# Driverless slim pallet stacker, 1,000 kg

**Who needs it and why**
- A rental firm wants a driverless stacker that moves in any direction. It goes out for a few months at a time to small warehouses and comes back knocked about.

**Load and stations**
- 1,000 kg, centred 600 mm from the fork heels.
- Euro pallets to EN 13698-1, entered from the 800 mm end. Each opening is 227.5 mm wide, starts 72.5 mm from the middle, and is 100 mm high and open to the floor.
- Sets pallets on racks and conveyors up to 1.3 m high, which are open for the lowest 150 mm.

**Movement**
- Turns on the spot with a pallet in a 2.0 m aisle.
- 1.3 m/s empty, 0.9 m/s laden; full lift within 12 s.
- With forks low: 5% ramps laden, and floors uneven by 10 mm across the truck.
- Three hours' work between charges; it charges itself.

**Size and mass**
- At most 1,750 mm long and 1,050 mm wide.
- Passes 2.3 m doors with forks lowered.
- At most 750 kg, for the delivery van's tail lift.

**Duty and safety**
- Indoors, on dry concrete.
- 300,000 lifts at rated load.
- ISO 3691-4.
- One fitter with hand tools changes the battery or a drive wheel on the customer's site within an hour.

**Cost and making**
- 200 a year, at a build cost of €16,000 or less.
- Built by a steel fabricator with its own machine shop. No single tool may cost more than €10,000, and fitters assemble it by hand.

# The design

**What has to fit under a pallet**

The load sits 600 mm out on the forks, so I first ask what stops the truck tipping forward. A counterbalanced truck would pivot about 100 mm ahead of the heels. At the 750 kg limit its centre of mass would have to lie 1,000 × 700 / 750 = 930 mm from that pivot, and the length limit leaves about 500 mm. It needs support legs. Legs beside the pallet also lose: a steerable wheel set needs a circle of about 160 mm, and 800 + 2 × 160 = 1,120 mm is over the width limit. The legs therefore go into the pallet openings, under the forks.

That makes height the scarcest thing in the design. I set the lowered fork top at 92 mm, 8 below the pallet. The forks are 200 wide and 186 off the middle, which leaves at least 13.5 mm a side.

Fixed wheels in the legs would put the turning centre between them, and the front would sweep a 2.8 m circle. With all four wheel sets steerable, I can turn about a point some 530 mm behind the mast. Truck and pallet then sweep a radius of about 880 mm.

A steering motor on each set would need height that the legs don't have, and would add four motors and drives to the cost. Instead each set has two driven wheels side by side, and the difference of their speeds steers it. In a leg, the 80 mm wheels stand inside a 150 × 166 × 8 crossed-roller ring. Above them come a 5 mm clamp, a 3 mm space for leads and 4 mm of lid: 92 in all. The fork top is cut away round the lid.

**Drive, steering and uneven floors**

The truck is 650 kg, so 1,650 kg laden, or 16.2 kN. A 5% ramp plus 2% rolling resistance takes 1,130 N, or 5.7 Nm at each of eight wheels. A 300 W, 3,000 rpm motor gives 0.95 Nm, and its 8:1 reducer makes that 7.6 Nm. At 375 rpm the wheel could run 1.57 m/s; I limit it to 1.5 empty and 1.0 laden.

With the truck's own centre of mass near the uprights, a leg wheel carries about 200 kg. Turning a leg set at rest scrubs two 42 mm treads: 2 × 0.6 × 1,960 N × 0.042/4 = 25 Nm. The wheels give 17.5 Nm rated and 44 peak, so this is short-time work. Each hub runs on a 6908 and a 6808 bearing on the reducer's case, which keeps the wheel load off the gears.

Each pair of wheels swings ±3° on a pendulum axle, so both carry. The two body sets share a rocker with ±2° of travel. A rigid frame would lift a driven set on the first bad floor; 10 mm across the legs' 372 mm track asks 1.5° of the rocker. A free rocker stands on a triangle, though, only about 90 mm to each side at the laden centre of mass. Above 300 mm of lift, a valve shuts between two hydraulic cylinders and locks it.

**Lifting with one mast stage**

A 2.3 m door allows fixed uprights up to 1,915 mm, so I avoid the cost of a telescoping mast. A cylinder lifting the forks directly would need a 1.5 m stroke. With two leaf chains over a crosshead, 754 mm of stroke gives 1,508 mm of lift.

The chains double the force: 2 × 1,114 kg of load and carriage, plus 14 kg of ram, is 22 kN. On a 50 mm bore that is 11.2 MPa, against a 14 MPa relief setting. A 9.4 l/min pump moves the forks at 160 mm/s and needs about 1.8 kW at the oil; the pack is 2.2 kW.

The load acts 717 mm from the chains, and the mast rollers are 280 mm apart, so each takes 9,810 × 717 / 280 / 2 = 12.6 kN. The uprights are channels, 121 × 41 with 16 mm flanges, and see about 50 MPa in bending. Their tracks are milled to suit 88.4 mm rollers.

At the fork heels, four 20 × 74 mm knees take 5,890 Nm at about 80 MPa. The legs are 140 × 60 × 10 hollow section, 5 mm under the lowered fork. Each wheel set pushes up 3.9 kN at 978 mm from the root, which gives about 70 MPa. One thick cross bar carries that moment into the uprights, and the leg welds sit on its stubs, away from where it twists.

**A thin body across the mast**

The length limit makes me stand the electrics upright. A 4 mm bulkhead across the mast carries them, with the battery in front, inside a body 310 mm deep. Scanners sit behind slots in the two front corners. A third looks out between the legs, so the truck travels with its forks raised by 200 mm to let it see under the pallet.

A mould for a cover 880 mm wide and 904 high would break the €10,000 tool limit. The shell is 2 mm sheet steel, rolled at four corners. Below it a 5 mm skirt carries the bumper and takes rental knocks. Frame plates are S355, laser-cut or flame-cut, and welded. The leg bearings' seats are milled after welding, because heat would pull them out of round. Hubs and cylinder parts are turned. Tyres are polyurethane cast onto the hubs, in a small mould.

I buy the wheel modules, bearings, mast rollers, chains, power pack, battery, controls and sensors.

**Leads that have to turn**

There is no height for slip rings. Eight leads per set lie in a rolling loop under the lid, and a pin stops the swivel at ±170°. The wheels run both ways, so every heading is still reached. Leg cables run inside the legs. The fork cable hangs in an energy chain between the uprights.

**Assembly and service**

The frame is welded, milled and painted first. Swivels go in from above and axles from below; then the rocker is pinned between its lugs. Skirt, cylinder and pump follow. The carriage is lowered into the open mast tops, then come the crosshead, the wired bulkhead, battery, deck and crossbeam, and last the bumper and shell. For service, twelve screws free the shell, the battery slides forward on two rails once its straps and leads are off, and an axle comes down after four screws, once its leads are free.

**Check against the brief**

- Load, 1,000 kg at 600 mm: lift force met, 22 kN plus friction against 27.5 at the 140 bar relief; structure to be proof-tested.
- Euro pallet: met, 13.5 mm at the sides and 8 above.
- Stations at 1.3 m: met; the forks reach 1,600, enough for a surface near 1,500. The legs' lids are 92 high, under the 150 opening.
- 2.0 m aisle: met, about 1.76 m.
- Speeds: met, 1.5 and 1.0 m/s. Full lift: met, 9.4 s.
- 5% ramp: pull met, 1,520 N against 1,130. Sideways stability on the free rocker isn't shown, and must be worked out before release. A crest takes 15 of the legs' 21 mm clearance. Four brakes hold 1,760 N against the slope's 810.
- Uneven floor: met with forks low, 1.5° of 2°.
- Three hours: to be tested. I expect about 1 kW on average from 4.8 kWh. Charging contacts are on the side; docking and charging unaided are still to be tested.
- Size: met, 1,581 long, 922 wide and 2,061 high. Mass: met, 650 kg estimated.
- Dry indoor use: met with painted and plated steel.
- 300,000 lifts: to be tested. I estimate 600,000 for the carriage welds.
- ISO 3691-4 and the one-hour repairs: to be tested. The fitter also needs a trolley for the 60 kg battery and a jack for the axles; the rental firm has yet to agree.
- €16,000 and the tool limit: not costed. Steering without extra motors, the single-stage mast and tool-free sheet metal serve it.

Some weak spots stay open. Raised and laden, the centre of mass is near 1,570 mm on a half-track of about 200, so it tips sideways at 12 to 13%. Peak wheel torque could do that, so speed is held to 0.3 m/s with forks above 300, where the locked rocker no longer follows the floor. The drives must also cap the wheels' summed thrust up there at 0.9 kN, pulling away and braking, because 1.9 kN tips it (12% of 16.2 kN); that cap isn't in the model yet. In braking, rolling resistance adds 0.32, and the 1.22 kN is 7.5% of the weight. That leaves 4.5% for the floor's tilt; 10 mm across the legs' 372 mm is 2.7%. Pulling away up that tilt takes 0.32 + 0.44 = 0.76 kN, so the truck can still move. The four brakes give 1.76 kN and rolling resistance 0.32, so a sideways stop on them can lift the wheels of one side. From 0.3 m/s it raises the centre of mass by at most 0.3² / (2 × 9.81) = 5 mm, and going over takes 200² / (2 × 1,570) = 13 mm on a level floor, but only 8 at 2.7% tilt. So it stays up, but to keep all its wheels down two of the brakes must drop only once it stands, even without power, which keeps a stop to 1.2 kN; the stop must still be passed with the load raised, on the most tilted floor allowed. The rollers press on the mast at about 675 MPa, above first yield; the tracks' life over 300,000 lifts must be worked out, and a harder track fitted if it falls short. The leg wheels have no brakes, and the brakes under the body clear the floor by only 9 mm, so the buyer must say what sills they will cross. The module's rating is high for its size, so its maker must confirm torque and heat, and the tyres' load needs a test.

design.py (build123d, millimetres) builds the pieces and their assembly, and ends with product, the parts list, where each made piece names the folder of its shop programs. Part 1 of 5:

FILE: design.py
"""Driverless slim pallet stacker for 1,000 kg on four omnidirectional wheel sets.

x runs across the truck, y along the forks, z up; the origin is on the floor between the uprights' back faces.
Single pieces are drawn from that origin, the carriage and the ram as lowered, a wheel set from the foot of its swivel axis.
"""

from math import acos, cos, degrees, radians, sin, sqrt, tan

from build123d import *


# Threads: pitch, clearance hole
PITCH = {3: 0.5, 4: 0.7, 5: 0.8, 6: 1.0, 8: 1.25, 10: 1.5, 12: 1.75}
CLEAR = {3: 3.4, 4: 4.5, 5: 5.5, 6: 6.6, 8: 9, 10: 11, 12: 13.5}
SINK = 2.25  # countersink over thread size
CLINCH = {3: (4.2, 6.3, 1.5), 4: (5.4, 7.9, 2), 5: (6.4, 8.7, 2), 6: (8.7, 11, 4)}  # self-clinching nuts: hole, body, height
LEAD_IN = 0.5
PRESS = 0.02
NEAR, FAR = SIDES = (1, -1)

# Body in plan: a flat front, two facets, short sides
HALF, DEPTH, FRONT_HALF, FACET = 440, 310, 172, 26
FRONT_R, SIDE_R, EASE = 80, 60, 6  # each layer's corners are rounder by EASE, so that only the flats bear
CORNER_Y = -DEPTH + (HALF - FRONT_HALF) * tan(radians(FACET))
SHELL_T, SHELL_Z = 2, (180, 1084)
SHELL_SCREW_X, SHELL_SCREW_Y, SHELL_SCREW_Z = 143, (-112, -27), (190, 1076)
SHELL_TAB, SHELL_HOOK, SHELL_TAB_AT = (14, 25, 6), 6, (50, -70)  # tabs inside the shell hook over the skirt's edge
SKIRT_T, SKIRT_Z = 5, (18, 200)
SCAN_SLOT_Z, SCAN_SLOT_FROM = (70, 96), 88  # along the facet
SCAN_WINDOW_Z, SCAN_WINDOW_FROM, SCAN_WINDOW_Y = 155, 248, -113
SCANNER_AT, SCANNER_W, SCANNER_H, SCANNER_BODY, SCANNER_HOLE = (393, -136), 60, 87, 49, 22
BUMPER_Z, BUMPER_OUT, BUMPER_END = (27, 61), 23, 4
RAIL_BACK, RAIL_LIP, RAIL_DEEP, RAIL_BARB = 3, 2.5, 9, 0.6
EDGE_WIRE_Y, EDGE_HOLE, EDGE_RISER = -16, 8, (386, -60)  # the safety edge's lead stays out of the scanner's field
CHARGER_AT, CHARGER, CONTACT, CONTACT_PITCH, CHARGER_SCREW = (-72, 339), (94, 96), (70, 36), 44, 55
CONTACT_BACK, CONTACT_SLEEVE, CABLE_LUG_T, LUG_WASHER_T = 12, (12, 18, 3), 1.5, 1.5
LINK_AT, LINK, LINK_SCREW = (-76, 541), (76, 42), 32

# Deck
BAND_T, BAND_Z, DECK_T, DECK_HOLE = 3, (1064, 1121), 3, 16
DECK_TOP = BAND_Z[1] + DECK_T
COWL_T, COWL_TOP, COWL_Y, COWL_X, COWL_HALF, COWL_CORNER_Y, COWL_R = 2, 1262, -220, 296, 420, -120, 42
CONSOLE_HALF, CONSOLE_SLOPE = 122, 58.5
PANEL, PANEL_CUT, PANEL_SCREW, PANEL_DOWN = (204, 148), (176, 122), (95, 40), 74
BEZEL_T, BEZEL_Z, BEZEL_ENDS = 4, (1140, 1232), (218, -22)
LIGHT_T, LIGHT_Z, LIGHT_ENDS = 4.5, (1172, 1200), (248, -53)
BUTTON_HOLE = 22.5  # IEC 60947-5-1 panel cut-out
FRONT_STOP, TOP_STOP, KEY_AT, START_AT = (-192, 1184), (392, -56), (165, 1178), ((148, 1232), (186, 1232))
GRILLE_Z, GRILLE_PITCH, GRILLE_SLOTS = 1103, 8, 11

# Mast: a channel 121 x 41; its track is milled for rollers of 88.4, which press on it with 675 MPa at the rated load
MAST_HALF, MAST_DEEP, MAST_WIDE, MAST_TOP = 362, 121, 41, 1915
MAST_FLANGE, MAST_WEB, MAST_LEAD_IN = 16, 10, (1.5, 15)
MAST_IN, MAST_Y = MAST_HALF - MAST_WIDE, -MAST_DEEP / 2
BAY_HALF, BAY_Y = MAST_HALF + 2, -MAST_DEEP - 3
HOIST_AT, HOIST_PAD, HOIST_THREAD = (346, 1528), (30, 80, 15), 13  # the M12 hoist rings stand on pads, which keep their threads out of the tracks
BEAM_T, BEAM_HALF, BEAM_Y, BEAM_Z, BEAM_LIP = 2, 372, (-182, 3), (1789, 1929), 18
TOP_TIE_Y, MAST_SCREW = (-152, 0), 8
HOOD_HALF, HOOD_Y, HOOD_Z, HOOD_SLOPE = 70, -296, (1850, 1876), 27.5
CAMERA, CAMERA_DOWN, CAMERA_SCREW = (108, 48), 52, 60
LAMP_FOOT_Y, LAMP_SCREW, LAMP_HOLE, HOOD_HOLE = -202, 20, 10, 28
NAV_Y, NAV_SCREW, AMBER_AT = -104, 32, (-282, -138)
RADIO_AT, RADIO_SCREW, WORK_LIGHT_AT, WORK_LIGHT_SCREW = (-60, -126), 30, (112, -150), 55
DUCT_X, DUCT, DUCT_WALL, DUCT_Z, DUCT_HOLE = 218, (50, 30), 4, (760, 1850), 24
E_CHAIN_AT, E_CHAIN, E_CHAIN_PITCH, E_CHAIN_LINKS, E_BRACKET_Z = (272, -76), (18, 22), 18, 20, (1498, 1586)
E_CHAIN_HOLES, E_CHAIN_END, E_WIRE_Z = (9, 23), 32, 1556
E_CHAIN_R, E_LOOP_Z, E_END_Z, E_END_HOLES = 38, 185, 205, (44, 54)  # its loop and its end on the carriage, as lowered
E_RISER = (22, 261)  # from that end the fork cable passes under the crossbeam at full lift, and climbs behind it
JUNCTION, JUNCTION_SCREW, BEAM_JUNCTION, APRON_JUNCTION = (110, 30, 18), 46, (120, -80), (186, 310)

# Chassis
BASE_Z, TRAY_Z, TRAY_WIRE, TRAY_HOLE = (17, 37), (160, 175), (215, -220), 44
BAR_Y, BAR_TOP, BAR_NECK, BAR_STEP, BAR_END, BASE_BEVEL = (-30, 24), 127, (78, 118, -3), (268, 286, -20), (372, 72), 8
MAST_GUSSET, MAST_GUSSET_X, MAST_GUSSET_TOE = (64, 160, 15), 350, 4
SCANNER_SHELF, SCANNER_SHELF_Z, PALLET_SCANNER_Y, SCANNER_WIRE = (72, 70), (34, 44), 62, (46, 57)  # its beam passes 114 above the floor, over the legs
LEG_X, LEG, LEG_WALL, LEG_BEVEL, LEG_TOP, LEG_ROOT, LEG_SET_Y, HEAD_TAIL = 186, (140, 60), 10, 8, 81, 82, 1060, 140
LEG_WIRE_Z, LEG_WIRE_D, BAR_WIRE_D, PLUG_HOLE = 57, 25, 16, 14
GUSSET_X, GUSSET_L, FORK_REST, FORK_REST_Y = 45, 55, (50, 40), 880
TIE_T, TIE_Z, TIE_H, MAST_TIE_Z = 15, (270, 480), 60, (700, 820)
TIE_Y, TIE_SCREW_X = -MAST_DEEP - TIE_T, 330
SHELF_T, SHELF_SCREWS = 10, ((398, -26), (398, -96), (356, -150))
WING_T, WING_Y, WING_Z = 6, -2, (205, 1055)
BULKHEAD_T, BULKHEAD_HALF, BULKHEAD_Z, BULKHEAD_WIRE_Z, BULKHEAD_HOLE = 4, 345, (232, 1058), 862, 40
BULKHEAD_Y = TIE_Y - BULKHEAD_T
BAY_COVER_T, BAY_COVER_X, BAY_COVER_HALF, BAY_COVER_FOOT, BAY_COVER_Y, BAY_COVER_Z = 2, 184, 74, 87, -8, (192, 1100)
BATTERY, STRAP_T, STRAP_Z, STRAP_FOOT = (370, 150, 575), 2, (335, 665), 201
BATTERY_RAIL, BATTERY_RAIL_X, BATTERY_RAIL_Y = (30, 26), 100, (-301, -142)  # the battery slides out on them, over the skirt's edge
BATTERY_POLE, BATTERY_PAD, PAD_FITTED = (120, -30), (340, 36, 5), 3.5
PUMP_Y, PUMP_SCREW = -72, 41

# Rocker
BODY_SET, BODY_RISE, BODY_SET_HOLE = (210, -160), 31, (208, 201)  # the braked sets are wider, so their swivels lie above the wheels
ROCKER_Z, ROCKER_BOSS, ROCKER_WAIST = (87, 112), 102, 37
ROCK, PIVOT_Z, PIVOT_D, BUSH = 2, 132, 25, (30, 25, 35, 2.5)
LUG_T, LUG_HALF, LUG_GAP, LUG_SCREW, KEEPER = 20, 70, 40, 25, 20
ROCKER_BLOCK, ROCKER_BLOCK_SCREW = (76, 74.5, 42), (27, 22)
RIB_T, RIB_X, RIB_TOP = 10, 65, 105
SPRING_AT, SPRING_D, SPRING_WIRE, SPRING_COILS, SPRING_FREE, SPRING_POCKET = (330, -168), 32, 5.5, 8, 95, 3
LOCK_BRACKET, LOCK_Z, LOCK_THREAD, FINE = 56, (190, 215), 36, 1.5
LOCK_HEX, LOCK_NOSE, LOCK_BORE, LOCK_ROD, LOCK_PISTON, LOCK_STROKE = (41, 14), 19, 25, 12, 8, 12

# Wheel set
WHEEL_R, HUB_R, WHEEL_X, HUB_GROOVE, HUB_BORE = 40, 35, (25, 67), (58, 64, 1.5), 48
WHEEL_BEARINGS, WHEEL_BEARING_X = ((40, 62, 12), (40, 52, 7)), (45.5, 59)  # bearings 6908 and 6808
SNAP_RING = (38.5, 43, 1.5)
MOTOR_D, REDUCER_D, MODULE_X, OUTPUT_D, DRIVE_HEX = 60, 40, (0.5, 44.5, 69.5), 15, 12
BRAKE_D, BRAKE_L = 62, 22
EAR_X, CARRIER_SCREW, CARRIER_DOWEL, DOWEL_D = (10, 22), (47, 14), (37, 15), 5
TRUNNION_Y, TRUNNION_DOWN, PENDULUM, PENDULUM_PIN, PIN_DEPTH = (32, 54), 21, 3, (12, 30), 15
HANGER_T, HANGER_BAR, HANGER_R, HANGER_SCREW, HANGER_BUSH, HANGER_PLAY = 15, (29, 10), 14, 22, (16, 12, 20, 1), 0.25
HANGER_BORE = 12.05  # each hanger's bush is reamed to size after it is pressed in, for the m6 pin
CAP_T, CAP_R, CAP_RECESS_R, CAP_STEP_R, CAP_BOSS, CAP_SCREW_R, CAP_THREAD = 3, 33.5, 22.5, 25, (11, 3), 29.5, 6
HEAD_Z, HEAD, HEAD_R, HEAD_LIP_R, HEAD_SLOT, HEAD_CLAMP = (41, 81), 178, 55, 80.5, 32, (64, -100)
SWIVEL_BEARING, SWIVEL_PLAY, SWIVEL_TOP, SWIVEL_RANGE = (150, 166, 8), 0.06, 80, 170  # crossed-roller ring RA15008UU
SWIVEL_NIP = 0.2  # each ring stands proud of its seat by more than its width can fall short, so that clamp and lid grip it
SWIVEL_Z, PAD_Z, PAD_D = SWIVEL_TOP - SWIVEL_BEARING[2], SWIVEL_TOP - SWIVEL_NIP, 209
DISC_Z, DISC_FLANGE_R, DISC_WINDOW = 69, 77, (72.5, 33)
CLAMP_T, CLAMP_R, CLAMP_SCREW, CLAMP_NOSE_R, WHEEL_POCKET, LEAD_SLOT = 5, 76.5, (48, 46), 80, (21, 69, 19, 4), (-12, 4)
LID_T, LID_SCREW_R, LID_THREAD, LID_RECESS, STOP_PIN_R, LEAD_PAD = 12, 92, 18, 5.3, 79.5, 5.5
LID_TOP, CLAMP_TOP = SWIVEL_TOP + LID_T, SWIVEL_TOP + CLAMP_T
LOOP_ROOM, LOOP_R, LOOP_AT, LOOP_STAGGER, LEADS, LEAD_D, LEAD_BEND = (76, 3), (12.5, 74.5), 70, 5, 8, 2.5, 8  # the leads' loop, between clamp and lid
SWIVEL_ENCODER_D, SWIVEL_ENCODER_FLANGE, SWIVEL_ENCODER_SCREW, MAGNET, MAGNET_PLAY, MAGNET_GAP = 22, (14, 23, 5), (8, 17), (12, 2.5), 0.1, 0.4

# Carriage, as lowered; its forks enter the openings of an EN 13698-1 pallet
FORK_T, FORK_W, FORK_Z, HEEL, FORK_L, FORK_TAPER, FORK_TIP_HALF = 6, 200, (22, 92), 100, 1150, 80, 55
FORK_BEND, NOSE_T, NOSE_Z, NOSE_LAND, SENSOR_Z, SENSOR_D = 14, 4, 36, 16, 60, 18
SENSOR_SEAT, SENSOR_APERTURE = (44, 36, 10), 20  # a tip sensor's face lies 8 behind the nose's
CONDUIT, CONDUIT_BEND, CONDUIT_TURN, CONDUIT_BUSH, FORK_WIRE, FORK_WIRE_Z = (6, 1), 18, (7, 17), (3.2, 6, 1), (45, 10), 165
FORK_WINDOW, FORK_CUT = (54, 120), 68  # the wheel set's lid stands between the fork's top and its tip when it is down
APRON_T, APRON_TOP, APRON_RAIL, APRON_NOTCH, LOAD_SENSOR, LOAD_WIRE_Y = 12, 640, (38, 15), 46, (68, 112), 44
APRON_Y = HEEL - APRON_T
KNEE_T, KNEE_Y, KNEE_Z, KNEE_SLOT_Z, KNEE_WIRE = 20, (32, 420), (18, 600), 200, (60, 250)
KNEE_X = FORK_W / 2 - FORK_T - KNEE_T / 2
HEEL_L, HEEL_R, HEEL_GAP = 60, 14, 1  # at the heel each knee rises through the fork's top, which is welded to it across a root gap
ROLLER_D, ROLLER_W, ROLLER_PIN, ROLLER_PIN_L, ROLLER_SHOULDER, SIDE_ROLLER_D = 88.4, 30, 45, 13, 59, 26  # combined roller 4.458
# Shims of 0 to 4 are picked for each mast as measured, before the pins are welded; the eccentrics, 44 to 45.5, then set 0.5 of play a side
ROLLER_REACH, ROLLER_SHIM, SIDE_PLAY = 44.5, 2, 0.5
ROLLER_PLATE_T, ROLLER_PLATE_Y, ROLLER_FOOT_Y, ROLLER_Z = 20, (-98, -25), -90, (82, 362)
ROLLER_NECK_R, ROLLER_RELIEF = (30, 40), (32, 147)  # wide sweeps at the foot and the ear, which the overhung rollers twist
ROLLER_BEVEL, ROLLER_BEVEL_TOP, ROLLER_RUN_OUT = 5, 140, (-9, 60)  # the foot's bevel runs out above the rocker's swing
ROLLER_X = MAST_HALF - MAST_WEB - SIDE_PLAY - ROLLER_REACH
ROLLER_PLATE_X = (ROLLER_X - ROLLER_SHIM - ROLLER_PLATE_T, ROLLER_X - ROLLER_SHIM)
ANCHOR_BAR_Z, HEIGHT_ENCODER_AT, HEIGHT_WIRE_Y = (135, 155), (-LEG_X, 310), 58
LIFT, LIFT_NOW, TRAVEL_LIFT = 1508, 124, 200

# Lift cylinder, as lowered
RAM_Y, BORE, BARREL_D, ROD_D = -62, 50, 60, 40
BARREL_Z, PISTON_Z, GLAND_Z = (70, 900), (75, 110), (864, 915)
GLAND_THREAD, GLAND_DEPTH, STUD_THREAD, STUD_DEPTH, FOOT_D = 55, 18, 20, 28, 24
SEAL_LEAD_IN = (53, 15)  # ISO 5597: the cone that eases the seal into the bore
PORT, PORT_Z, PORT_SPOT = 14, 53, (24, 3)  # ISO 9974 M14x1.5, with the spot face that it seals on
PISTON_RECESS, SPANNER_PIN = (36, 2), 5
GLAND_PLAY, WIPER_GROOVE, SEAL_GROOVE, SEAL_D = 0.08, (3, 8), (6, 14), 40
GUIDE_GROOVE, GUIDE_D = (20, 29.7), 45  # ISO 10766
ROD_Z, CROSSHEAD, CROSSHEAD_Z, SHEAVE_Z = (110, 942), (86, 52), (922, 998), 970
SHEAVE_X, SHEAVE_W, CHAIN_R, CHAIN_H, SHEAVE_BEARING = 62, 34, 45, 12, (25, 52, 15)  # leaf chain ISO 4347 LH0844, bearings 6205
TREAD_W, AXLE_THREAD, SHEAVE_R = 22, 16, 50
ANCHOR_HEAD, ANCHOR_BOLTS, ANCHOR_SET = 27, (90, 45), 52  # on the mast and on the carriage; those on the mast are set for new chains of 83 pitches
CHAIN_KEEPER, CHAIN_KEEPER_GAP, CHAIN_KEEPER_SCREW = (31, 24, 3), 5, 16
SADDLE_Z, SADDLE_SCREW = (760, 780), 38
ENCODER_Z, ENCODER_FOOT, DRAW_WIRE_Y = 728, 38, -103

# Electrics on the bulkhead: middle (x, z), width, height and depth, sockets, fins
UNITS = {
    "Servo drive": ([(s * 275, z) for s in SIDES for z in (375, 600)], (100, 150, 36), 5, 9),
    "Computer": ([(-240, 992)], (190, 122, 56), 8, 18),
    "Safety controller": ([(-88, 992)], (90, 122, 70), 21, 0),
    "Network switch": ([(5, 992)], (78, 122, 66), 5, 0),
    "Shunt regulator": ([(290, 992)], (64, 122, 34), 1, 6),
    "DC converter": ([(-293, 872)], (100, 110, 42), 2, 9),
    "Contactor": ([(62, 877), (140, 877)], (58, 88, 62), 4, 0),
    "Precharge": ([(-268, 760)], (70, 88, 36), 3, 0),
    "Charging contactor": ([(268, 760)], (70, 88, 50), 5, 0),
    "Charging socket": ([(262, 266)], (60, 60, 30), 4, 0),
    "Lock valve": ([(-255, 266)], (70, 60, 40), 3, 0),
    "Fuse holder": ([(-8, 877)], (42, 88, 36), 2, 0),
    "Fuse block": ([(293, 877)], (100, 88, 40), 10, 0),
    "Pump controller": ([(-112, 877)], (130, 88, 46), 7, 12),
}
UNIT_EDGE, UNIT_FOOT, SOCKET_PITCH = 7, 4.5, (12, 20)
STOP_BOARD, STOP_BOARD_AT, STOP_BOARD_SCREW, STOP_BOARD_SPACER, PCB_T = (200, 100), (151, 992), (95, 45), 6, 1.6
STOP_BOARD_PITCH, STOP_BOARD_ROW, STOP_BOARD_POST = 26, 41, (30, -10)
STOP_BOARD_PLUGS = {name: (STOP_BOARD_PITCH * (k - 3), y) for y, names in (
    (-STOP_BOARD_ROW, ("contactor 2", "contactor 1", "charging contactor", "computer", "network", "far drives", "near drives")),
    (STOP_BOARD_ROW, ("safety controller", "computer's outputs", "near light", "far light", "crossbeam", None, "supply"))) for k, name in enumerate(names) if name}

PALLET, PALLET_BOARD, LOAD, LOAD_Y = (800, 1450, 144), 22, (1084, 1176, 560), 333


# ---------------------------------------------------------------- sketch and hole helpers

def path(points, closed=False):
    """Lines through (x, y) corners; a third number rounds that corner."""
    n, corners = len(points), []
    for i, p in enumerate(points):
        here = Vector(p[0], p[1])
        if len(p) < 3:
            corners.append([here])
            continue
        a, b = ((Vector(*points[k % n][:2]) - here).normalized() for k in (i - 1, i + 1))
        half = acos(a.dot(b)) / 2
        reach = p[2] / tan(half)
        corners.append([here + a * reach, here + (a + b).normalized() * (p[2] / sin(half) - p[2]), here + b * reach])
    edges = []
    for i, corner in enumerate(corners):
        if len(corner) == 3:
            edges.append(Edge.make_three_point_arc(*corner))
        if (closed or i < n - 1) and (corners[(i + 1) % n][0] - corner[-1]).length > 1e-6:
            edges.append(Edge.make_line(corner[-1], corners[(i + 1) % n][0]))
    return Wire(edges)


def outline(points):
    face = Face(path(points, closed=True))
    return face if face.normal_at().Z > 0 else -face


def both(half):
    """The far side's corners, then the near side's."""
    return [(-p[0], *p[1:]) for p in half[::-1]] + list(half)


def inset(points, by):
    """The same run of corners, moved to its left."""
    ways = [(Vector(*b[:2]) - Vector(*a[:2])).normalized() for a, b in zip(points, points[1:])]
    moved = []
    for p, a, b in zip(points, ways[:1] + ways, ways + ways[-1:]):
        q = Vector(*p[:2]) + Vector(-a.Y - b.Y, a.X + b.X) * (by / (1 + a.dot(b)))
        moved.append((q.X, q.Y, *(r - by if a.cross(b).Z > 0 else r + by for r in p[2:])))
    return moved


def strip(points, t):
    """The section of a bent sheet that lies to the left of the points."""
    return outline(list(points) + inset(points, t)[::-1])


def rect(x0, x1, y0, y1, r=None):
    return outline([(x, y, r) if r else (x, y) for x, y in ((x0, y0), (x1, y0), (x1, y1), (x0, y1))])


def level(z):
    return Plane.XY.offset(z)


def across(y):
    """Sketch x and z; it grows toward the front."""
    return Plane.XZ.offset(-y)


def side(x):
    """Sketch y and z; it grows toward the near side."""
    return Plane.YZ.offset(x)


def spot(at, out):
    """A place on a face, with z out of it and x level."""
    out = Vector(out)
    return Plane(at, x_dir=(1, 0, 0) if abs(out.Z) > 0.999 else Vector(0, 0, 1).cross(out), z_dir=out).location


def sunk(places, depth):
    return [place * Pos(0, 0, -depth) for place in places]


def behind_sheet(places, depth):
    """Where a nut sits, at that depth under a screw's place."""
    return [place * Rot(180, 0, 0) for place in sunk(places, depth)]


def ring_of(count, r, start=0):
    return [(r * cos(radians(start + 360 * k / count)), r * sin(radians(start + 360 * k / count))) for k in range(count)]


def four(x, y):
    return [(a * x, b * y) for a in SIDES for b in SIDES]


def turned(points, axis=Axis.Z):
    """Revolves (radius, height) corners about z, or (x, radius) corners about x."""
    with BuildPart(mode=Mode.PRIVATE) as body:
        revolve((Plane.XZ if axis == Axis.Z else Plane.XY) * outline(points), axis)
    return body.part


def bore(places, profile):
    tool = turned([(0, 0), *profile, (0, profile[-1][1])])
    with Locations(*places):
        add(tool, mode=Mode.SUBTRACT)


def drill(places, d, depth):
    bore(places, [(d / 2, 0), (d / 2, -depth)])


def countersink(places, size, depth):
    top, r = SINK * size / 2, CLEAR[size] / 2
    bore(places, [(top, 0), (r, r - top), (r, -depth)])


def tap_blind(places, size, depth, pitch=None):
    """The thread, and the tap drill's hole two pitches deeper."""
    pitch = pitch or PITCH[size]
    core, end = round(size - pitch + 0.001, 1) / 2, depth + 2 * pitch
    bore(places, [(size / 2, 0), (size / 2, -depth), (core, -depth), (core, -end), (0.01, -end - core / tan(radians(59)))])


def plan(by=0, back=0, ease=0):
    """The body's outline from the far side round the front to the near side."""
    return inset(both([(FRONT_HALF, -DEPTH, FRONT_R + ease), (HALF, CORNER_Y, SIDE_R + ease), (HALF, back)]), by)


def on_facet(s, along, by=0):
    a = radians(FACET)
    return s * (FRONT_HALF + along * cos(a) - by * sin(a)), -DEPTH + along * sin(a) + by * cos(a)


def cowl(by=0, start=0, back=-2):
    """The near shoulder's outline."""
    return inset([(start, COWL_Y), (COWL_X, COWL_Y, COWL_R), (COWL_HALF, COWL_CORNER_Y, COWL_R), (COWL_HALF, back)], by)


# ---------------------------------------------------------------- where screws and fittings sit

UP, DOWN, FRONT, BACK = (0, 0, 1), (0, 0, -1), (0, -1, 0), (0, 1, 0)
BUMPER_MID = sum(BUMPER_Z) / 2
RAIL_HALF = BUMPER_Z[1] - BUMPER_MID
RAIL_ROOM = RAIL_HALF - RAIL_LIP
RAIL_SECTION = [(0, RAIL_HALF), (RAIL_DEEP, RAIL_HALF), (RAIL_DEEP, RAIL_ROOM), (RAIL_DEEP - 2, RAIL_ROOM - RAIL_BARB), (RAIL_DEEP - 2, RAIL_ROOM), (RAIL_BACK, RAIL_ROOM)]
SHELL_SCREWS = [
    [spot((s * SHELL_SCREW_X, -DEPTH, z), FRONT) for s in SIDES] + [spot((s * HALF, y, z), (s, 0, 0)) for s in SIDES for y in SHELL_SCREW_Y] for z in SHELL_SCREW_Z]
SHELL_TABS = [Pos(s * SHELL_TAB_AT[0], SHELL_T - DEPTH) for s in SIDES] + [Pos(s * (HALF - SHELL_T), SHELL_TAB_AT[1]) * Rot(0, 0, s * 90) for s in SIDES]
WING_X = (HALF - SHELL_T - 0.5 + MAST_HALF) / 2
WINGS = [Pos(s * WING_X, 0, sum(WING_Z) / 2) * Rot(0, 90 - s * 90, 0) for s in SIDES]
SKIRT_SCREWS = [spot((s * 110, SHELL_T - DEPTH, 28), FRONT) for s in SIDES] + [spot((s * (HALF - SHELL_T), y, 28), (s, 0, 0)) for s in SIDES for y in (-110, -30)]
RAIL_SCREWS = sunk([spot((s * 60, SHELL_T - DEPTH, BUMPER_MID), FRONT) for s in SIDES] + [spot((s * (HALF - SHELL_T), -70, BUMPER_MID), (s, 0, 0)) for s in SIDES], -RAIL_BACK)
CHARGER_FACE, LINK_FACE = spot((HALF, *CHARGER_AT), (1, 0, 0)), spot((HALF, *LINK_AT), (1, 0, 0))
CHARGER_SCREWS = [CHARGER_FACE * Pos(s * CHARGER_SCREW, 0) for s in SIDES]
EDGE_WIRE = spot((HALF - SHELL_T, EDGE_WIRE_Y, BUMPER_MID), (1, 0, 0))
CONTACTS = [CHARGER_FACE * Pos(0, s * CONTACT_PITCH / 2) for s in SIDES]
LINK_SCREWS = [LINK_FACE * Pos(s * LINK_SCREW, 0) for s in SIDES]
SCANNERS = [Pos(s * SCANNER_AT[0], SCANNER_AT[1], TRAY_Z[0]) * Rot(0, 0, s * 45) for s in SIDES]
SCANNER_HOLES = [Pos(s * SCANNER_HOLE, 0) for s in SIDES]
SCANNER_SCREWS = [place * hole * Pos(0, 0, TRAY_Z[1] - TRAY_Z[0]) for place in SCANNERS for hole in SCANNER_HOLES]

CONSOLE_BEND = 4
CONSOLE_Y = COWL_Y - CONSOLE_BEND * tan(radians(CONSOLE_SLOPE / 2))
CONSOLE = Plane((0, CONSOLE_Y, COWL_TOP), x_dir=(1, 0, 0), z_dir=(0, -sin(radians(CONSOLE_SLOPE)), cos(radians(CONSOLE_SLOPE)))).location
CONSOLE_L = (COWL_TOP - DECK_TOP - COWL_T * cos(radians(CONSOLE_SLOPE))) / sin(radians(CONSOLE_SLOPE))
PANEL_FACE = CONSOLE * Pos(0, -PANEL_DOWN)
PANEL_SCREWS = [PANEL_FACE * Pos(x, y, -COWL_T) * Rot(180, 0, 0) for x, y in four(*PANEL_SCREW)]
TOP_STOPS = [spot((s * TOP_STOP[0], TOP_STOP[1], COWL_TOP), UP) for s in SIDES]
STOPS = [*TOP_STOPS, spot((FRONT_STOP[0], COWL_Y, FRONT_STOP[1]), FRONT)]
STARTS = [spot((x, COWL_Y, z), FRONT) for x, z in START_AT]
KEY = spot((KEY_AT[0], COWL_Y, KEY_AT[1]), FRONT)
DECK_WIRES = [Pos(s * TOP_STOP[0], TOP_STOP[1], DECK_TOP) for s in SIDES]
DECK_SCREWS = [spot((s * x, y, BAND_Z[1] - SHELF_T), DOWN) for s in SIDES for x, y in SHELF_SCREWS]

HOOD_FACE = Plane((0, HOOD_Y, HOOD_Z[0]), x_dir=(1, 0, 0), z_dir=(0, -sin(radians(HOOD_SLOPE)), -cos(radians(HOOD_SLOPE)))).location
CAMERA_FACE = HOOD_FACE * Pos(0, -CAMERA_DOWN)
CAMERA_SCREWS = [CAMERA_FACE * Pos(s * CAMERA_SCREW, 0) for s in SIDES]
HOOD_WIRE = spot((0, BEAM_Y[0], HOOD_Z[0] - 5), FRONT)
LAMP_FOOT = Pos(0, LAMP_FOOT_Y, HOOD_Z[1])
LAMP_SCREWS = [LAMP_FOOT * Pos(s * LAMP_SCREW, 0) for s in SIDES]
MAST_SCREWS = [spot((s * (MAST_HALF - MAST_SCREW), y, BEAM_Z[1]), UP) for s in SIDES for y in (-MAST_SCREW, MAST_SCREW - MAST_DEEP)]
BEAM_SCREWS = [spot((s * 180, y, BEAM_Z[1]), UP) for s in SIDES for y in (-130, -25)]
NAV_SCREWS = [spot((x, NAV_Y + y, MAST_TOP), DOWN) for x, y in four(NAV_SCREW, NAV_SCREW)]
FLOOR_Z = BEAM_Z[0] - BEAM_T
FLOOR_SCREWS = [spot((x, BEAM_Y[0] + 11, FLOOR_Z), DOWN) for x in (-330, -140, 140, 330)]
FLOOR_BACK_SCREWS = [spot((s * 200, BEAM_Y[1] + BEAM_T, BEAM_Z[0] + 14), BACK) for s in SIDES]
RADIO_SCREWS = [spot((RADIO_AT[0] + s * RADIO_SCREW, RADIO_AT[1], BEAM_Z[0]), UP) for s in SIDES]
WORK_LIGHT_SCREWS = [spot((WORK_LIGHT_AT[0] + s * WORK_LIGHT_SCREW, WORK_LIGHT_AT[1], BEAM_Z[0]), UP) for s in SIDES]
DUCT_BACK = DUCT[1] - MAST_DEEP
DUCT_WIRES = [spot((DUCT_X, -MAST_DEEP, BULKHEAD_WIRE_Z), FRONT), spot((DUCT_X, DUCT_BACK, E_WIRE_Z), BACK)]
E_BRACKET_SCREWS = [spot((DUCT_X, DUCT_BACK + 3, z), BACK) for z in (E_BRACKET_Z[0] + 11, E_BRACKET_Z[0] + 29)]
E_CHAIN_SCREWS = [spot((E_CHAIN_AT[0], DUCT_BACK, E_BRACKET_Z[0] + z), FRONT) for z in E_CHAIN_HOLES]
E_END = (E_CHAIN_AT[0], E_CHAIN_AT[1] + 2 * E_CHAIN_R, E_END_Z)
E_END_SCREWS = [spot((ROLLER_PLATE_X[0], E_END[1], E_END_Z + z), (-1, 0, 0)) for z in E_END_HOLES]
HOIST_RINGS = [spot((s * HOIST_AT[0], HOIST_PAD[2], HOIST_AT[1]), BACK) for s in SIDES]

BULKHEAD_FACE = across(BULKHEAD_Y).location
TIE_HEIGHTS = [*TIE_Z, sum(MAST_TIE_Z) / 2]
BULKHEAD_SCREWS = [BULKHEAD_FACE * Pos(s * TIE_SCREW_X, z) for z in TIE_HEIGHTS for s in SIDES]
BULKHEAD_WIRES = [BULKHEAD_FACE * Pos(s * DUCT_X, BULKHEAD_WIRE_Z) for s in SIDES]
UNIT_SCREWS = [BULKHEAD_FACE * Pos(x, z + s * (size[1] / 2 - UNIT_EDGE)) for places, size, *_ in UNITS.values() for x, z in places for s in SIDES]
STOP_BOARD_FACE = BULKHEAD_FACE * Pos(*STOP_BOARD_AT, STOP_BOARD_SPACER)
STOP_BOARD_POSTS = four(*STOP_BOARD_SCREW) + [(s * STOP_BOARD_POST[0], STOP_BOARD_POST[1]) for s in SIDES]
STOP_BOARD_HOLES = [STOP_BOARD_FACE * Pos(x, y) for x, y in STOP_BOARD_POSTS]
STRAP_SCREWS = [BULKHEAD_FACE * Pos(s * STRAP_FOOT, z, STRAP_T) for z in STRAP_Z for s in SIDES]
BAY_SCREWS = [[spot((s * BAY_COVER_X + k * BAY_COVER_FOOT, BAY_COVER_T - MAST_DEEP, z), BACK) for s in SIDES for k in SIDES] for z in TIE_HEIGHTS[::2]]
PUMP_SCREWS = [spot((s * PUMP_SCREW - BAY_COVER_X, TIE_Y, TIE_Z[1]), FRONT) for s in SIDES]
ENCODER_SCREWS = [spot((s * ENCODER_FOOT, 3 - MAST_DEEP, ENCODER_Z), BACK) for s in SIDES]
SADDLE_SCREWS = [spot((s * SADDLE_SCREW, RAM_Y + 17, sum(SADDLE_Z) / 2), BACK) for s in SIDES]

LEG_WIRES = [spot((s * LEG_X, LEG_ROOT, LEG_WIRE_Z), BACK) for s in SIDES]
PALLET_SCANNER = Pos(0, PALLET_SCANNER_Y, SCANNER_SHELF_Z[1]) * Rot(180, 0, 0)
PALLET_SCANNER_SCREWS = sunk([PALLET_SCANNER * hole for hole in SCANNER_HOLES], SCANNER_SHELF_Z[0] - SCANNER_SHELF_Z[1])
BAR_WIRE = spot((SCANNER_WIRE[0], BAR_Y[1], SCANNER_WIRE[1]), BACK)
HEIGHT_EYE = Pos(HEIGHT_ENCODER_AT[0], HEIGHT_WIRE_Y, BAR_TOP)
PIVOT = (0, BODY_SET[1], PIVOT_Z)
LUGS = [Pos(0, BODY_SET[1] + s * (LUG_GAP + LUG_T / 2), 0) for s in SIDES]
LUG_SCREWS = [lug * Pos(s * LUG_SCREW, 0, TRAY_Z[1]) for lug in LUGS for s in SIDES]
ROCKER_BLOCK_SCREWS = [spot((x, BODY_SET[1] + y, ROCKER_Z[0]), DOWN) for x, y in four(*ROCKER_BLOCK_SCREW)]
PIN_FACE = spot((0, BODY_SET[1] - LUG_GAP - LUG_T, PIVOT_Z), FRONT)
SPRING_Z = (ROCKER_Z[1] - SPRING_POCKET, LOCK_Z[0])
SPRING_SEATS = [(s * SPRING_AT[0], SPRING_AT[1]) for s in SIDES]

SETS = [Pos(s * LEG_X, LEG_SET_Y) for s in SIDES] + [Pos(s * BODY_SET[0], BODY_SET[1]) for s in SIDES]
SWIVELS = SETS[:2] + [place * Pos(0, 0, BODY_RISE) for place in SETS[2:]]
HALVES = [Rot(0, 0, turn) for turn in (0, 180)]
PENDULUMS = [place * Pos(0, 0, WHEEL_R) * half for place in SETS for half in HALVES]
WHEELS = PENDULUMS[:4] + [place * Pos(BRAKE_L, 0) for place in PENDULUMS[4:]]
LID_SCREWS = [Pos(x, y, LID_TOP) for x, y in ring_of(4, LID_SCREW_R, 45)]
HEAD_CLAMPS = [Pos(s * HEAD_CLAMP[0], HEAD_CLAMP[1], HEAD_Z[1]) for s in SIDES]
CLAMP_SCREWS = [Pos(x, y, CLAMP_TOP) for x, y in four(*CLAMP_SCREW)]
SWIVEL_ENCODER_SCREWS = [Pos(s * SWIVEL_ENCODER_SCREW[0], SWIVEL_ENCODER_SCREW[1], CLAMP_TOP) for s in SIDES]
STOP_PIN, LOOP_TOP = Pos(0, STOP_PIN_R, LID_TOP), CLAMP_TOP + LOOP_ROOM[1]
HANGER_Y = TRUNNION_Y[1] + HANGER_PLAY + HANGER_BUSH[3]
HANGER_SCREWS = [spot((s * HANGER_SCREW, HANGER_Y + HANGER_T / 2, DISC_Z - HANGER_BAR[1]), DOWN) for s in SIDES]
HANGER_DOWEL = Pos(0, HANGER_Y + HANGER_T / 2, DISC_Z)
CARRIER_SCREWS, CARRIER_DOWELS = ([spot((EAR_X[1], y, s * z), (1, 0, 0)) for s in SIDES] for y, z in (CARRIER_SCREW, CARRIER_DOWEL))
CARRIER_THREADS = [HALVES[1] * place for place in sunk(CARRIER_SCREWS, sum(EAR_X))]
CAP_SCREWS = [spot((WHEEL_X[1] + CAP_T, y, z), (1, 0, 0)) for y, z in ring_of(3, CAP_SCREW_R, 90)]

CARRIAGE, RAM, CYLINDER = Pos(0, 0, LIFT_NOW), Pos(0, RAM_Y, LIFT_NOW / 2), Pos(0, RAM_Y)
TIP = HEEL + FORK_L
FORK_END = TIP - FORK_TAPER - NOSE_LAND
ROLLER_PLAY = (MAST_DEEP - 2 * MAST_FLANGE - ROLLER_D) / 2  # the load holds the lower rollers on the front flange and the upper on the rear
ROLLER_AT = [(MAST_Y - ROLLER_PLAY, ROLLER_Z[0]), (MAST_Y + ROLLER_PLAY, ROLLER_Z[1])]
ROLLER_PLATES = [side(s * sum(ROLLER_PLATE_X) / 2).location for s in SIDES]
ROLLERS = [CARRIAGE * spot((s * ROLLER_X, y, z), (s, 0, 0)) for s in SIDES for y, z in ROLLER_AT]
SENSOR_Y = TIP - NOSE_T - SENSOR_SEAT[2]
SENSORS = [CARRIAGE * spot(at, FRONT) for at in (*[(s * LEG_X, SENSOR_Y, SENSOR_Z) for s in SIDES], (LOAD_SENSOR[0], APRON_Y, LOAD_SENSOR[1]))]
CONDUIT_Z = FORK_Z[1] - FORK_BEND + CONDUIT[0] / 2
LOAD_WIRE = Pos(LOAD_SENSOR[0], LOAD_WIRE_Y, ANCHOR_BAR_Z[1])
HEIGHT_ENCODER = spot((HEIGHT_ENCODER_AT[0], APRON_Y, HEIGHT_ENCODER_AT[1]), FRONT)
HEIGHT_ENCODER_SCREWS = [HEIGHT_ENCODER * Pos(s * ENCODER_FOOT, 0, 3) for s in SIDES]
JUNCTIONS = [*[Pos(s * BEAM_JUNCTION[0], BEAM_JUNCTION[1], MAST_TOP) for s in SIDES], CARRIAGE * spot((APRON_JUNCTION[0], APRON_Y, APRON_JUNCTION[1]), BACK)]
JUNCTION_SCREWS = [box * Pos(s * JUNCTION_SCREW, 0, BEAM_Z[1] - MAST_TOP) for box in JUNCTIONS[:2] for s in SIDES]
APRON_SCREWS = [spot((APRON_JUNCTION[0] + s * JUNCTION_SCREW, HEEL, APRON_JUNCTION[1]), BACK) for s in SIDES]
ANCHOR_T = ANCHOR_BAR_Z[1] - ANCHOR_BAR_Z[0]
ANCHORS = [Pos(s * SHEAVE_X, RAM_Y - CHAIN_R, SADDLE_Z[1]) for s in SIDES] + [CARRIAGE * Pos(s * SHEAVE_X, RAM_Y + CHAIN_R, ANCHOR_BAR_Z[1]) for s in SIDES]
ANCHOR_HEADS = sunk(ANCHORS[:2], -ANCHOR_SET) + ANCHORS[2:]
SHEAVES = [RAM * spot((s * SHEAVE_X, 0, SHEAVE_Z), (s, 0, 0)) for s in SIDES]
SHEAVE_SEATS = [sheave * Pos(0, 0, z) for sheave in SHEAVES for z in (-SHEAVE_W / 2, SHEAVE_W / 2 - SHEAVE_BEARING[2])]
AXLE_ENDS = [spot((s * (SHEAVE_X + SHEAVE_W / 2), 0, 0), (s, 0, 0)) for s in SIDES]
SET_SCREWS = [spot((0, 0, CROSSHEAD_Z[1]), UP), spot((0, CROSSHEAD[1] / 2, CROSSHEAD_Z[0] + 10), BACK)]
WIRE_EYE = spot((0, -CROSSHEAD[1] / 2, SHEAVE_Z + 18), FRONT)
CHAIN_KEEPER_SCREWS = [Pos(s * CHAIN_KEEPER_SCREW, 0, CROSSHEAD_Z[1] + CHAIN_KEEPER[2]) for s in SIDES]
PORT_FACE, VENT = (spot((x - BARREL_D / 2, 0, z), (-1, 0, 0)) for x, z in ((PORT_SPOT[1], PORT_Z), (0, BARREL_Z[1] - GLAND_DEPTH - 1.5)))
OIL_WAY = Pos(-8, 0, PISTON_Z[0])
PISTON_PINS = [spot((s * 13, 0, PISTON_Z[0] + PISTON_RECESS[1]), DOWN) for s in SIDES]
GLAND_PINS = [spot((s * BARREL_D / 2, 0, BARREL_Z[1] + 5), (s, 0, 0)) for s in SIDES]


# ---------------------------------------------------------------- body skin

def make_shell():
    with BuildPart() as shell:
        extrude(level(SHELL_Z[0]) * strip(plan(), SHELL_T), SHELL_Z[1] - SHELL_Z[0])
        with BuildSketch(Plane(CHARGER_FACE)):
            RectangleRounded(CHARGER[0] + 1, CHARGER[1] + 1, 3.5)
        with BuildSketch(Plane(LINK_FACE)):
            RectangleRounded(2 * LINK_SCREW - 14, LINK[1] - 12, 3)
        extrude(amount=-SHELL_T, mode=Mode.SUBTRACT)
        drill(CHARGER_SCREWS + SHELL_SCREWS[0] + SHELL_SCREWS[1], CLEAR[5], SHELL_T)
        drill(LINK_SCREWS, CLINCH[3][0], SHELL_T)
    return shell.part


def make_shell_tab():
    """Rests on the skirt's edge and hooks behind it; y = 0 is the shell's inside."""
    (deep, high, t), z, back = SHELL_TAB, SKIRT_Z[1], SKIRT_T + 0.5
    with BuildPart() as tab:
        extrude(side(0) * outline([(0, z), (back, z), (back + 2, z - SHELL_HOOK), (deep, z - SHELL_HOOK, 2), (deep, z + high / 2), (0, z + high)]), t / 2, both=True)
    return tab.part


def make_skirt():
    def round_corner(s, along, y):
        return outline([on_facet(s, along, -5), (s * (HALF + 5), CORNER_Y - 10), (s * (HALF + 5), y), (s * (HALF - 40), y), on_facet(s, along, 30)])

    with BuildPart() as skirt:
        extrude(level(SKIRT_Z[0]) * strip(plan(SHELL_T, -2, EASE), SKIRT_T), SKIRT_Z[1] - SKIRT_Z[0])
        for s in SIDES:
            extrude(level(SCAN_SLOT_Z[0]) * round_corner(s, SCAN_SLOT_FROM, 0), SCAN_SLOT_Z[1] - SCAN_SLOT_Z[0], mode=Mode.SUBTRACT)
            extrude(level(SCAN_SLOT_Z[1]) * round_corner(s, SCAN_WINDOW_FROM, SCAN_WINDOW_Y), SCAN_WINDOW_Z - SCAN_SLOT_Z[1], mode=Mode.SUBTRACT)
        drill(sunk(RAIL_SCREWS, RAIL_BACK), 4, SKIRT_T)
        countersink(SKIRT_SCREWS, 6, SKIRT_T)
        drill([EDGE_WIRE], EDGE_HOLE, SKIRT_T)
        drill(sunk(SHELL_SCREWS[0], SHELL_T), 5, SKIRT_T)
    return skirt.part


def along_bumper(half_section):
    """Runs a section (distance from the skirt, height from the middle) round the body."""
    section = side(0) * outline([(SHELL_T - DEPTH - u, BUMPER_MID + k * h, *r) for k in SIDES for u, h, *r in half_section[::k]])
    run = plan(SHELL_T, BUMPER_END, EASE - 1)
    start = Pos(run[0][0], run[0][1]) * Rot(0, 0, -90) * Pos(0, DEPTH - SHELL_T)
    return Solid.sweep(start * section, Pos(0, 0, BUMPER_MID) * path(run))


def make_bumper_rail():
    with BuildPart() as rail:
        add(along_bumper(RAIL_SECTION))
        countersink(RAIL_SCREWS, 4, RAIL_BACK)
        drill(sunk([EDGE_WIRE], -RAIL_BACK), EDGE_HOLE, RAIL_BACK)
    return rail.part


def make_safety_edge():
    h, room = RAIL_HALF, RAIL_ROOM
    return along_bumper([(RAIL_BACK + 0.1, room - 0.1), (RAIL_DEEP - 2.1, room - 0.1), (RAIL_DEEP - 2.1, room - RAIL_BARB - 0.1), (RAIL_DEEP + 0.2, room - RAIL_BARB - 0.1), (RAIL_DEEP + 0.2, h - 0.5), (BUMPER_OUT, h - 1.5, 11)])


def make_contact_block():
    """Its face stands 3 out of the shell; z = 0 is the shell's outside."""
    with BuildPart() as block:
        with BuildSketch(level(-CONTACT_BACK)):
            RectangleRounded(2 * CHARGER_SCREW + 14, CHARGER[1] + 10, 4)
        extrude(amount=CONTACT_BACK - SHELL_T)
        with BuildSketch(level(-SHELL_T)):
            RectangleRounded(*CHARGER, 3)
        extrude(amount=SHELL_T + 3)
        with BuildSketch(level(3)):
            with GridLocations(1, CONTACT_PITCH, 1, 2):
                RectangleRounded(CONTACT[0] + 0.6, CONTACT[1] + 0.6, 4.3)
        extrude(amount=-4, mode=Mode.SUBTRACT)
        drill([Pos(0, s * CONTACT_PITCH / 2, -1) for s in SIDES], CONTACT_SLEEVE[0], CONTACT_BACK)
        drill([Pos(s * CHARGER_SCREW, 0) for s in SIDES], CLEAR[5], CONTACT_BACK)
    return block.part


def make_contact_plate():
    with BuildPart() as plate:
        with BuildSketch(level(-1)):
            RectangleRounded(*CONTACT, 4)
        extrude(amount=5)
        countersink([Pos(0, 0, 4)], 6, 5)
    return plate.part


def make_contact_sleeve():
    """Carries the current and the screw's force from a plate to its cable lug, past the plastic."""
    (d, collar, t), hole = CONTACT_SLEEVE, CLEAR[6] / 2
    return turned([(hole, -1), (d / 2 - 0.05, -1), (d / 2 - 0.05, -CONTACT_BACK), (collar / 2, -CONTACT_BACK), (collar / 2, -CONTACT_BACK - t), (hole, -CONTACT_BACK - t)])


# ---------------------------------------------------------------- deck

def make_deck_band():
    near = [*plan(SHELL_T, 0, EASE)[3:5], (HALF - SHELL_T, 0, 2 * BAND_T), (BAY_HALF, 0)]
    with BuildPart() as band:
        extrude(level(BAND_Z[0]) * strip(both(near), BAND_T), BAND_Z[1] - BAND_Z[0])
        with BuildSketch(across(SHELL_T - DEPTH)):
            with Locations((0, GRILLE_Z)), GridLocations(GRILLE_PITCH, 1, GRILLE_SLOTS, 1):
                SlotOverall(14, 4, rotation=90)
        extrude(amount=-BAND_T, mode=Mode.SUBTRACT)
        drill(sunk(SHELL_SCREWS[1], SHELL_T), CLINCH[5][0], BAND_T)
    return band.part

def make_deck_plate():
    near = [*plan(SHELL_T, 0, EASE)[3:5], (HALF - SHELL_T, 0, 2 * BAND_T), (BAY_HALF, 0), (BAY_HALF, BAY_Y)]
    with BuildPart() as deck:
        with BuildSketch(level(BAND_Z[1])):
            add(outline(both(near)))
            add(outline(both([(108, -280, 10), (108, -208), (280, -208, 10), (280, -166, 10)])), mode=Mode.SUBTRACT)
        extrude(amount=DECK_T)
        drill(DECK_WIRES, DECK_HOLE, DECK_T)
        drill(sunk(DECK_SCREWS, SHELF_T), CLINCH[5][0], DECK_T)
    return deck.part


def make_shoulder_wall():
    near = [*cowl()[1:3], (COWL_HALF, -2, 2 * COWL_T), (BAY_HALF, -2)]
    with BuildPart() as wall:
        extrude(level(DECK_TOP) * strip(both(near), COWL_T), COWL_TOP - COWL_T - DECK_TOP)
        extrude(across(COWL_Y) * rect(-108, 108, DECK_TOP + 16, COWL_TOP), -COWL_T, mode=Mode.SUBTRACT)
        drill([STOPS[2], KEY, *STARTS], BUTTON_HOLE, COWL_T)
        drill([spot((s * (LIGHT_ENDS[0] + 10), COWL_Y, sum(LIGHT_Z) / 2), FRONT) for s in SIDES], 8, COWL_T)
    return wall.part


def make_cowl_top():
    """The shoulders' top; its tongue is bent down to form the console."""
    near = [*cowl()[1:3], (COWL_HALF, -2, 2 * COWL_T), (BAY_HALF, -2), (BAY_HALF, BAY_Y)]
    a = radians(CONSOLE_SLOPE)
    tongue = [(COWL_Y + 10, COWL_TOP), (CONSOLE_Y, COWL_TOP, CONSOLE_BEND), (CONSOLE_Y - CONSOLE_L * cos(a), COWL_TOP - CONSOLE_L * sin(a))]
    with BuildPart() as top:
        extrude(level(COWL_TOP) * outline(both(near)), -COWL_T)
        extrude(side(0) * strip(tongue, COWL_T), CONSOLE_HALF, both=True)
        with BuildSketch(Plane(PANEL_FACE)):
            RectangleRounded(PANEL_CUT[0] + 1, PANEL_CUT[1] + 1, 2)
        extrude(amount=-COWL_T, mode=Mode.SUBTRACT)
        drill(PANEL_SCREWS, CLEAR[4], COWL_T)
        drill(TOP_STOPS, BUTTON_HOLE, COWL_T)
    return top.part


def make_console_cheek():
    rise = COWL_TOP - COWL_T - DECK_TOP - 1
    with BuildPart() as cheek:
        inner = CONSOLE_Y + COWL_T / sin(radians(CONSOLE_SLOPE))
        extrude(side(0) * outline([(COWL_Y, DECK_TOP), (COWL_Y, DECK_TOP + rise), (inner - (COWL_TOP - DECK_TOP - rise) / tan(radians(CONSOLE_SLOPE)), DECK_TOP + rise), (inner - (COWL_TOP - DECK_TOP) / tan(radians(CONSOLE_SLOPE)), DECK_TOP)]), COWL_T / 2, both=True)
    return cheek.part


def make_cowl_back():
    with BuildPart() as back:
        with BuildSketch(across(BAY_Y)):
            add(rect(-BAY_HALF, BAY_HALF, DECK_TOP, COWL_TOP - COWL_T))
            add(rect(-112, 112, DECK_TOP + 14, COWL_TOP - 30, 8), mode=Mode.SUBTRACT)
        extrude(amount=COWL_T)
    return back.part


def make_light_bezel():
    with BuildPart() as bezel:
        extrude(level(BEZEL_Z[0]) * strip(cowl(-BEZEL_T - 0.1, *BEZEL_ENDS), BEZEL_T), BEZEL_Z[1] - BEZEL_Z[0])
        extrude(level(LIGHT_Z[0] - 0.5) * rect(LIGHT_ENDS[0] - 0.5, HALF, -DEPTH, LIGHT_ENDS[1] + 0.5), LIGHT_Z[1] - LIGHT_Z[0] + 1, mode=Mode.SUBTRACT)
    return bezel.part


def make_light_strip():
    with BuildPart() as light:
        extrude(level(LIGHT_Z[0]) * strip(cowl(-LIGHT_T - 0.1, *LIGHT_ENDS), LIGHT_T), LIGHT_Z[1] - LIGHT_Z[0])
    return light.part


# ---------------------------------------------------------------- mast and crossbeam

def mast_track():
    """Seen from the side; it widens at the top, where the carriage is lowered in."""
    half, (wider, length) = MAST_DEEP / 2 - MAST_FLANGE, MAST_LEAD_IN
    return [(MAST_Y + y, z) for y, z in both([(half, BASE_Z[1]), (half, MAST_TOP - length), (half + wider, MAST_TOP)])]


def make_upright():
    with BuildPart() as upright:
        extrude(level(BASE_Z[1]) * rect(MAST_IN, MAST_HALF, -MAST_DEEP, 0), MAST_TOP - BASE_Z[1])
        extrude(side(MAST_IN) * outline(mast_track()), MAST_WIDE - MAST_WEB, mode=Mode.SUBTRACT)
        tap_blind(sunk(MAST_SCREWS[:2], BEAM_Z[1] - MAST_TOP), 8, 20)
    return upright.part


def make_far_upright():
    with BuildPart() as upright:
        add(mirror(make_upright(), Plane.YZ, mode=Mode.PRIVATE))
    return upright.part


def make_hoist_pad():
    """z = 0 is the face that the ring bears on."""
    w, h, t = HOIST_PAD
    with BuildPart() as pad:
        with BuildSketch():
            RectangleRounded(w, h, 8)
        extrude(amount=-t)
        drill([Pos(0, 0)], 12, t)
    return pad.part


def make_cable_duct():
    with BuildPart() as duct:
        with BuildSketch(level(DUCT_Z[0])):
            with Locations((DUCT_X, DUCT[1] / 2 - MAST_DEEP)):
                RectangleRounded(*DUCT, 1.5 * DUCT_WALL)
                RectangleRounded(DUCT[0] - 2 * DUCT_WALL, DUCT[1] - 2 * DUCT_WALL, DUCT_WALL / 2, mode=Mode.SUBTRACT)
        extrude(amount=DUCT_Z[1] - DUCT_Z[0])
        drill(DUCT_WIRES, DUCT_HOLE, DUCT_WALL)
        drill(sunk(E_BRACKET_SCREWS, 3), 4, DUCT_WALL)
    return duct.part


def make_chain_bracket():
    """Holds the energy chain's fixed end on the duct."""
    x0, x1 = DUCT_X - 22, E_CHAIN_AT[0] + E_CHAIN[0] / 2
    with BuildPart() as bracket:
        extrude(side(x0) * strip([(DUCT_BACK + 34, E_BRACKET_Z[1]), (DUCT_BACK, E_BRACKET_Z[1], 6), (DUCT_BACK, E_BRACKET_Z[0])], 3), x1 - x0)
        drill(E_BRACKET_SCREWS, CLEAR[4], 3)
        drill(sunk(DUCT_WIRES[1:], -3), DUCT_HOLE + 5, 3)
        drill(E_CHAIN_SCREWS, CLEAR[4], 3)
    return bracket.part


def make_top_tie():
    with BuildPart() as tie:
        with BuildSketch(level(MAST_TOP)):
            add(rect(-MAST_HALF - 2, MAST_HALF + 2, *TOP_TIE_Y, 5))
            with Locations((0, NAV_Y)):
                Circle(14, mode=Mode.SUBTRACT)
        extrude(amount=BEAM_Z[1] - BEAM_T - MAST_TOP)
        t = BEAM_Z[1] - BEAM_T - MAST_TOP
        drill(sunk(MAST_SCREWS, BEAM_T), CLEAR[8], t)
        drill(sunk(BEAM_SCREWS, BEAM_T), 6, t)
        drill(NAV_SCREWS, CLEAR[5], t)
        drill(sunk(JUNCTION_SCREWS, BEAM_T), CLEAR[4], t)
        drill([spot((*AMBER_AT, MAST_TOP), DOWN)], 12, t)
    return tie.part


def beam_section():
    (y0, y1), (z0, z1), r = BEAM_Y, BEAM_Z, 2 * BEAM_T
    return [(y1, z0 + 2), (y1, z1, r), (y0, z1, r), (y0, z0, r), (y0 + BEAM_LIP, z0)]


def make_beam_cover():
    with BuildPart() as cover:
        extrude(side(0) * strip(beam_section(), BEAM_T), BEAM_HALF - BEAM_T, both=True)
        drill([HOOD_WIRE], HOOD_HOLE, BEAM_T)
        drill(MAST_SCREWS, CLEAR[8], BEAM_T)
        drill(BEAM_SCREWS, CLEAR[6], BEAM_T)
        drill(JUNCTION_SCREWS, CLEAR[4], BEAM_T)
        drill(sunk(NAV_SCREWS, BEAM_Z[1] - BEAM_T - MAST_TOP), CLEAR[5], BEAM_T)
        drill([spot((0, NAV_Y, BEAM_Z[1]), UP)], 50, BEAM_T)
        drill([spot((*AMBER_AT, BEAM_Z[1]), UP)], CLEAR[12], BEAM_T)
        drill(sunk(FLOOR_SCREWS + FLOOR_BACK_SCREWS, BEAM_T), CLINCH[4][0], BEAM_T)
    return cover.part


def make_beam_end():
    with BuildPart() as end:
        extrude(side(0) * outline([(BEAM_Y[1], BEAM_Z[0]), *beam_section()[1:4]]), BEAM_T / 2, both=True)
    return end.part
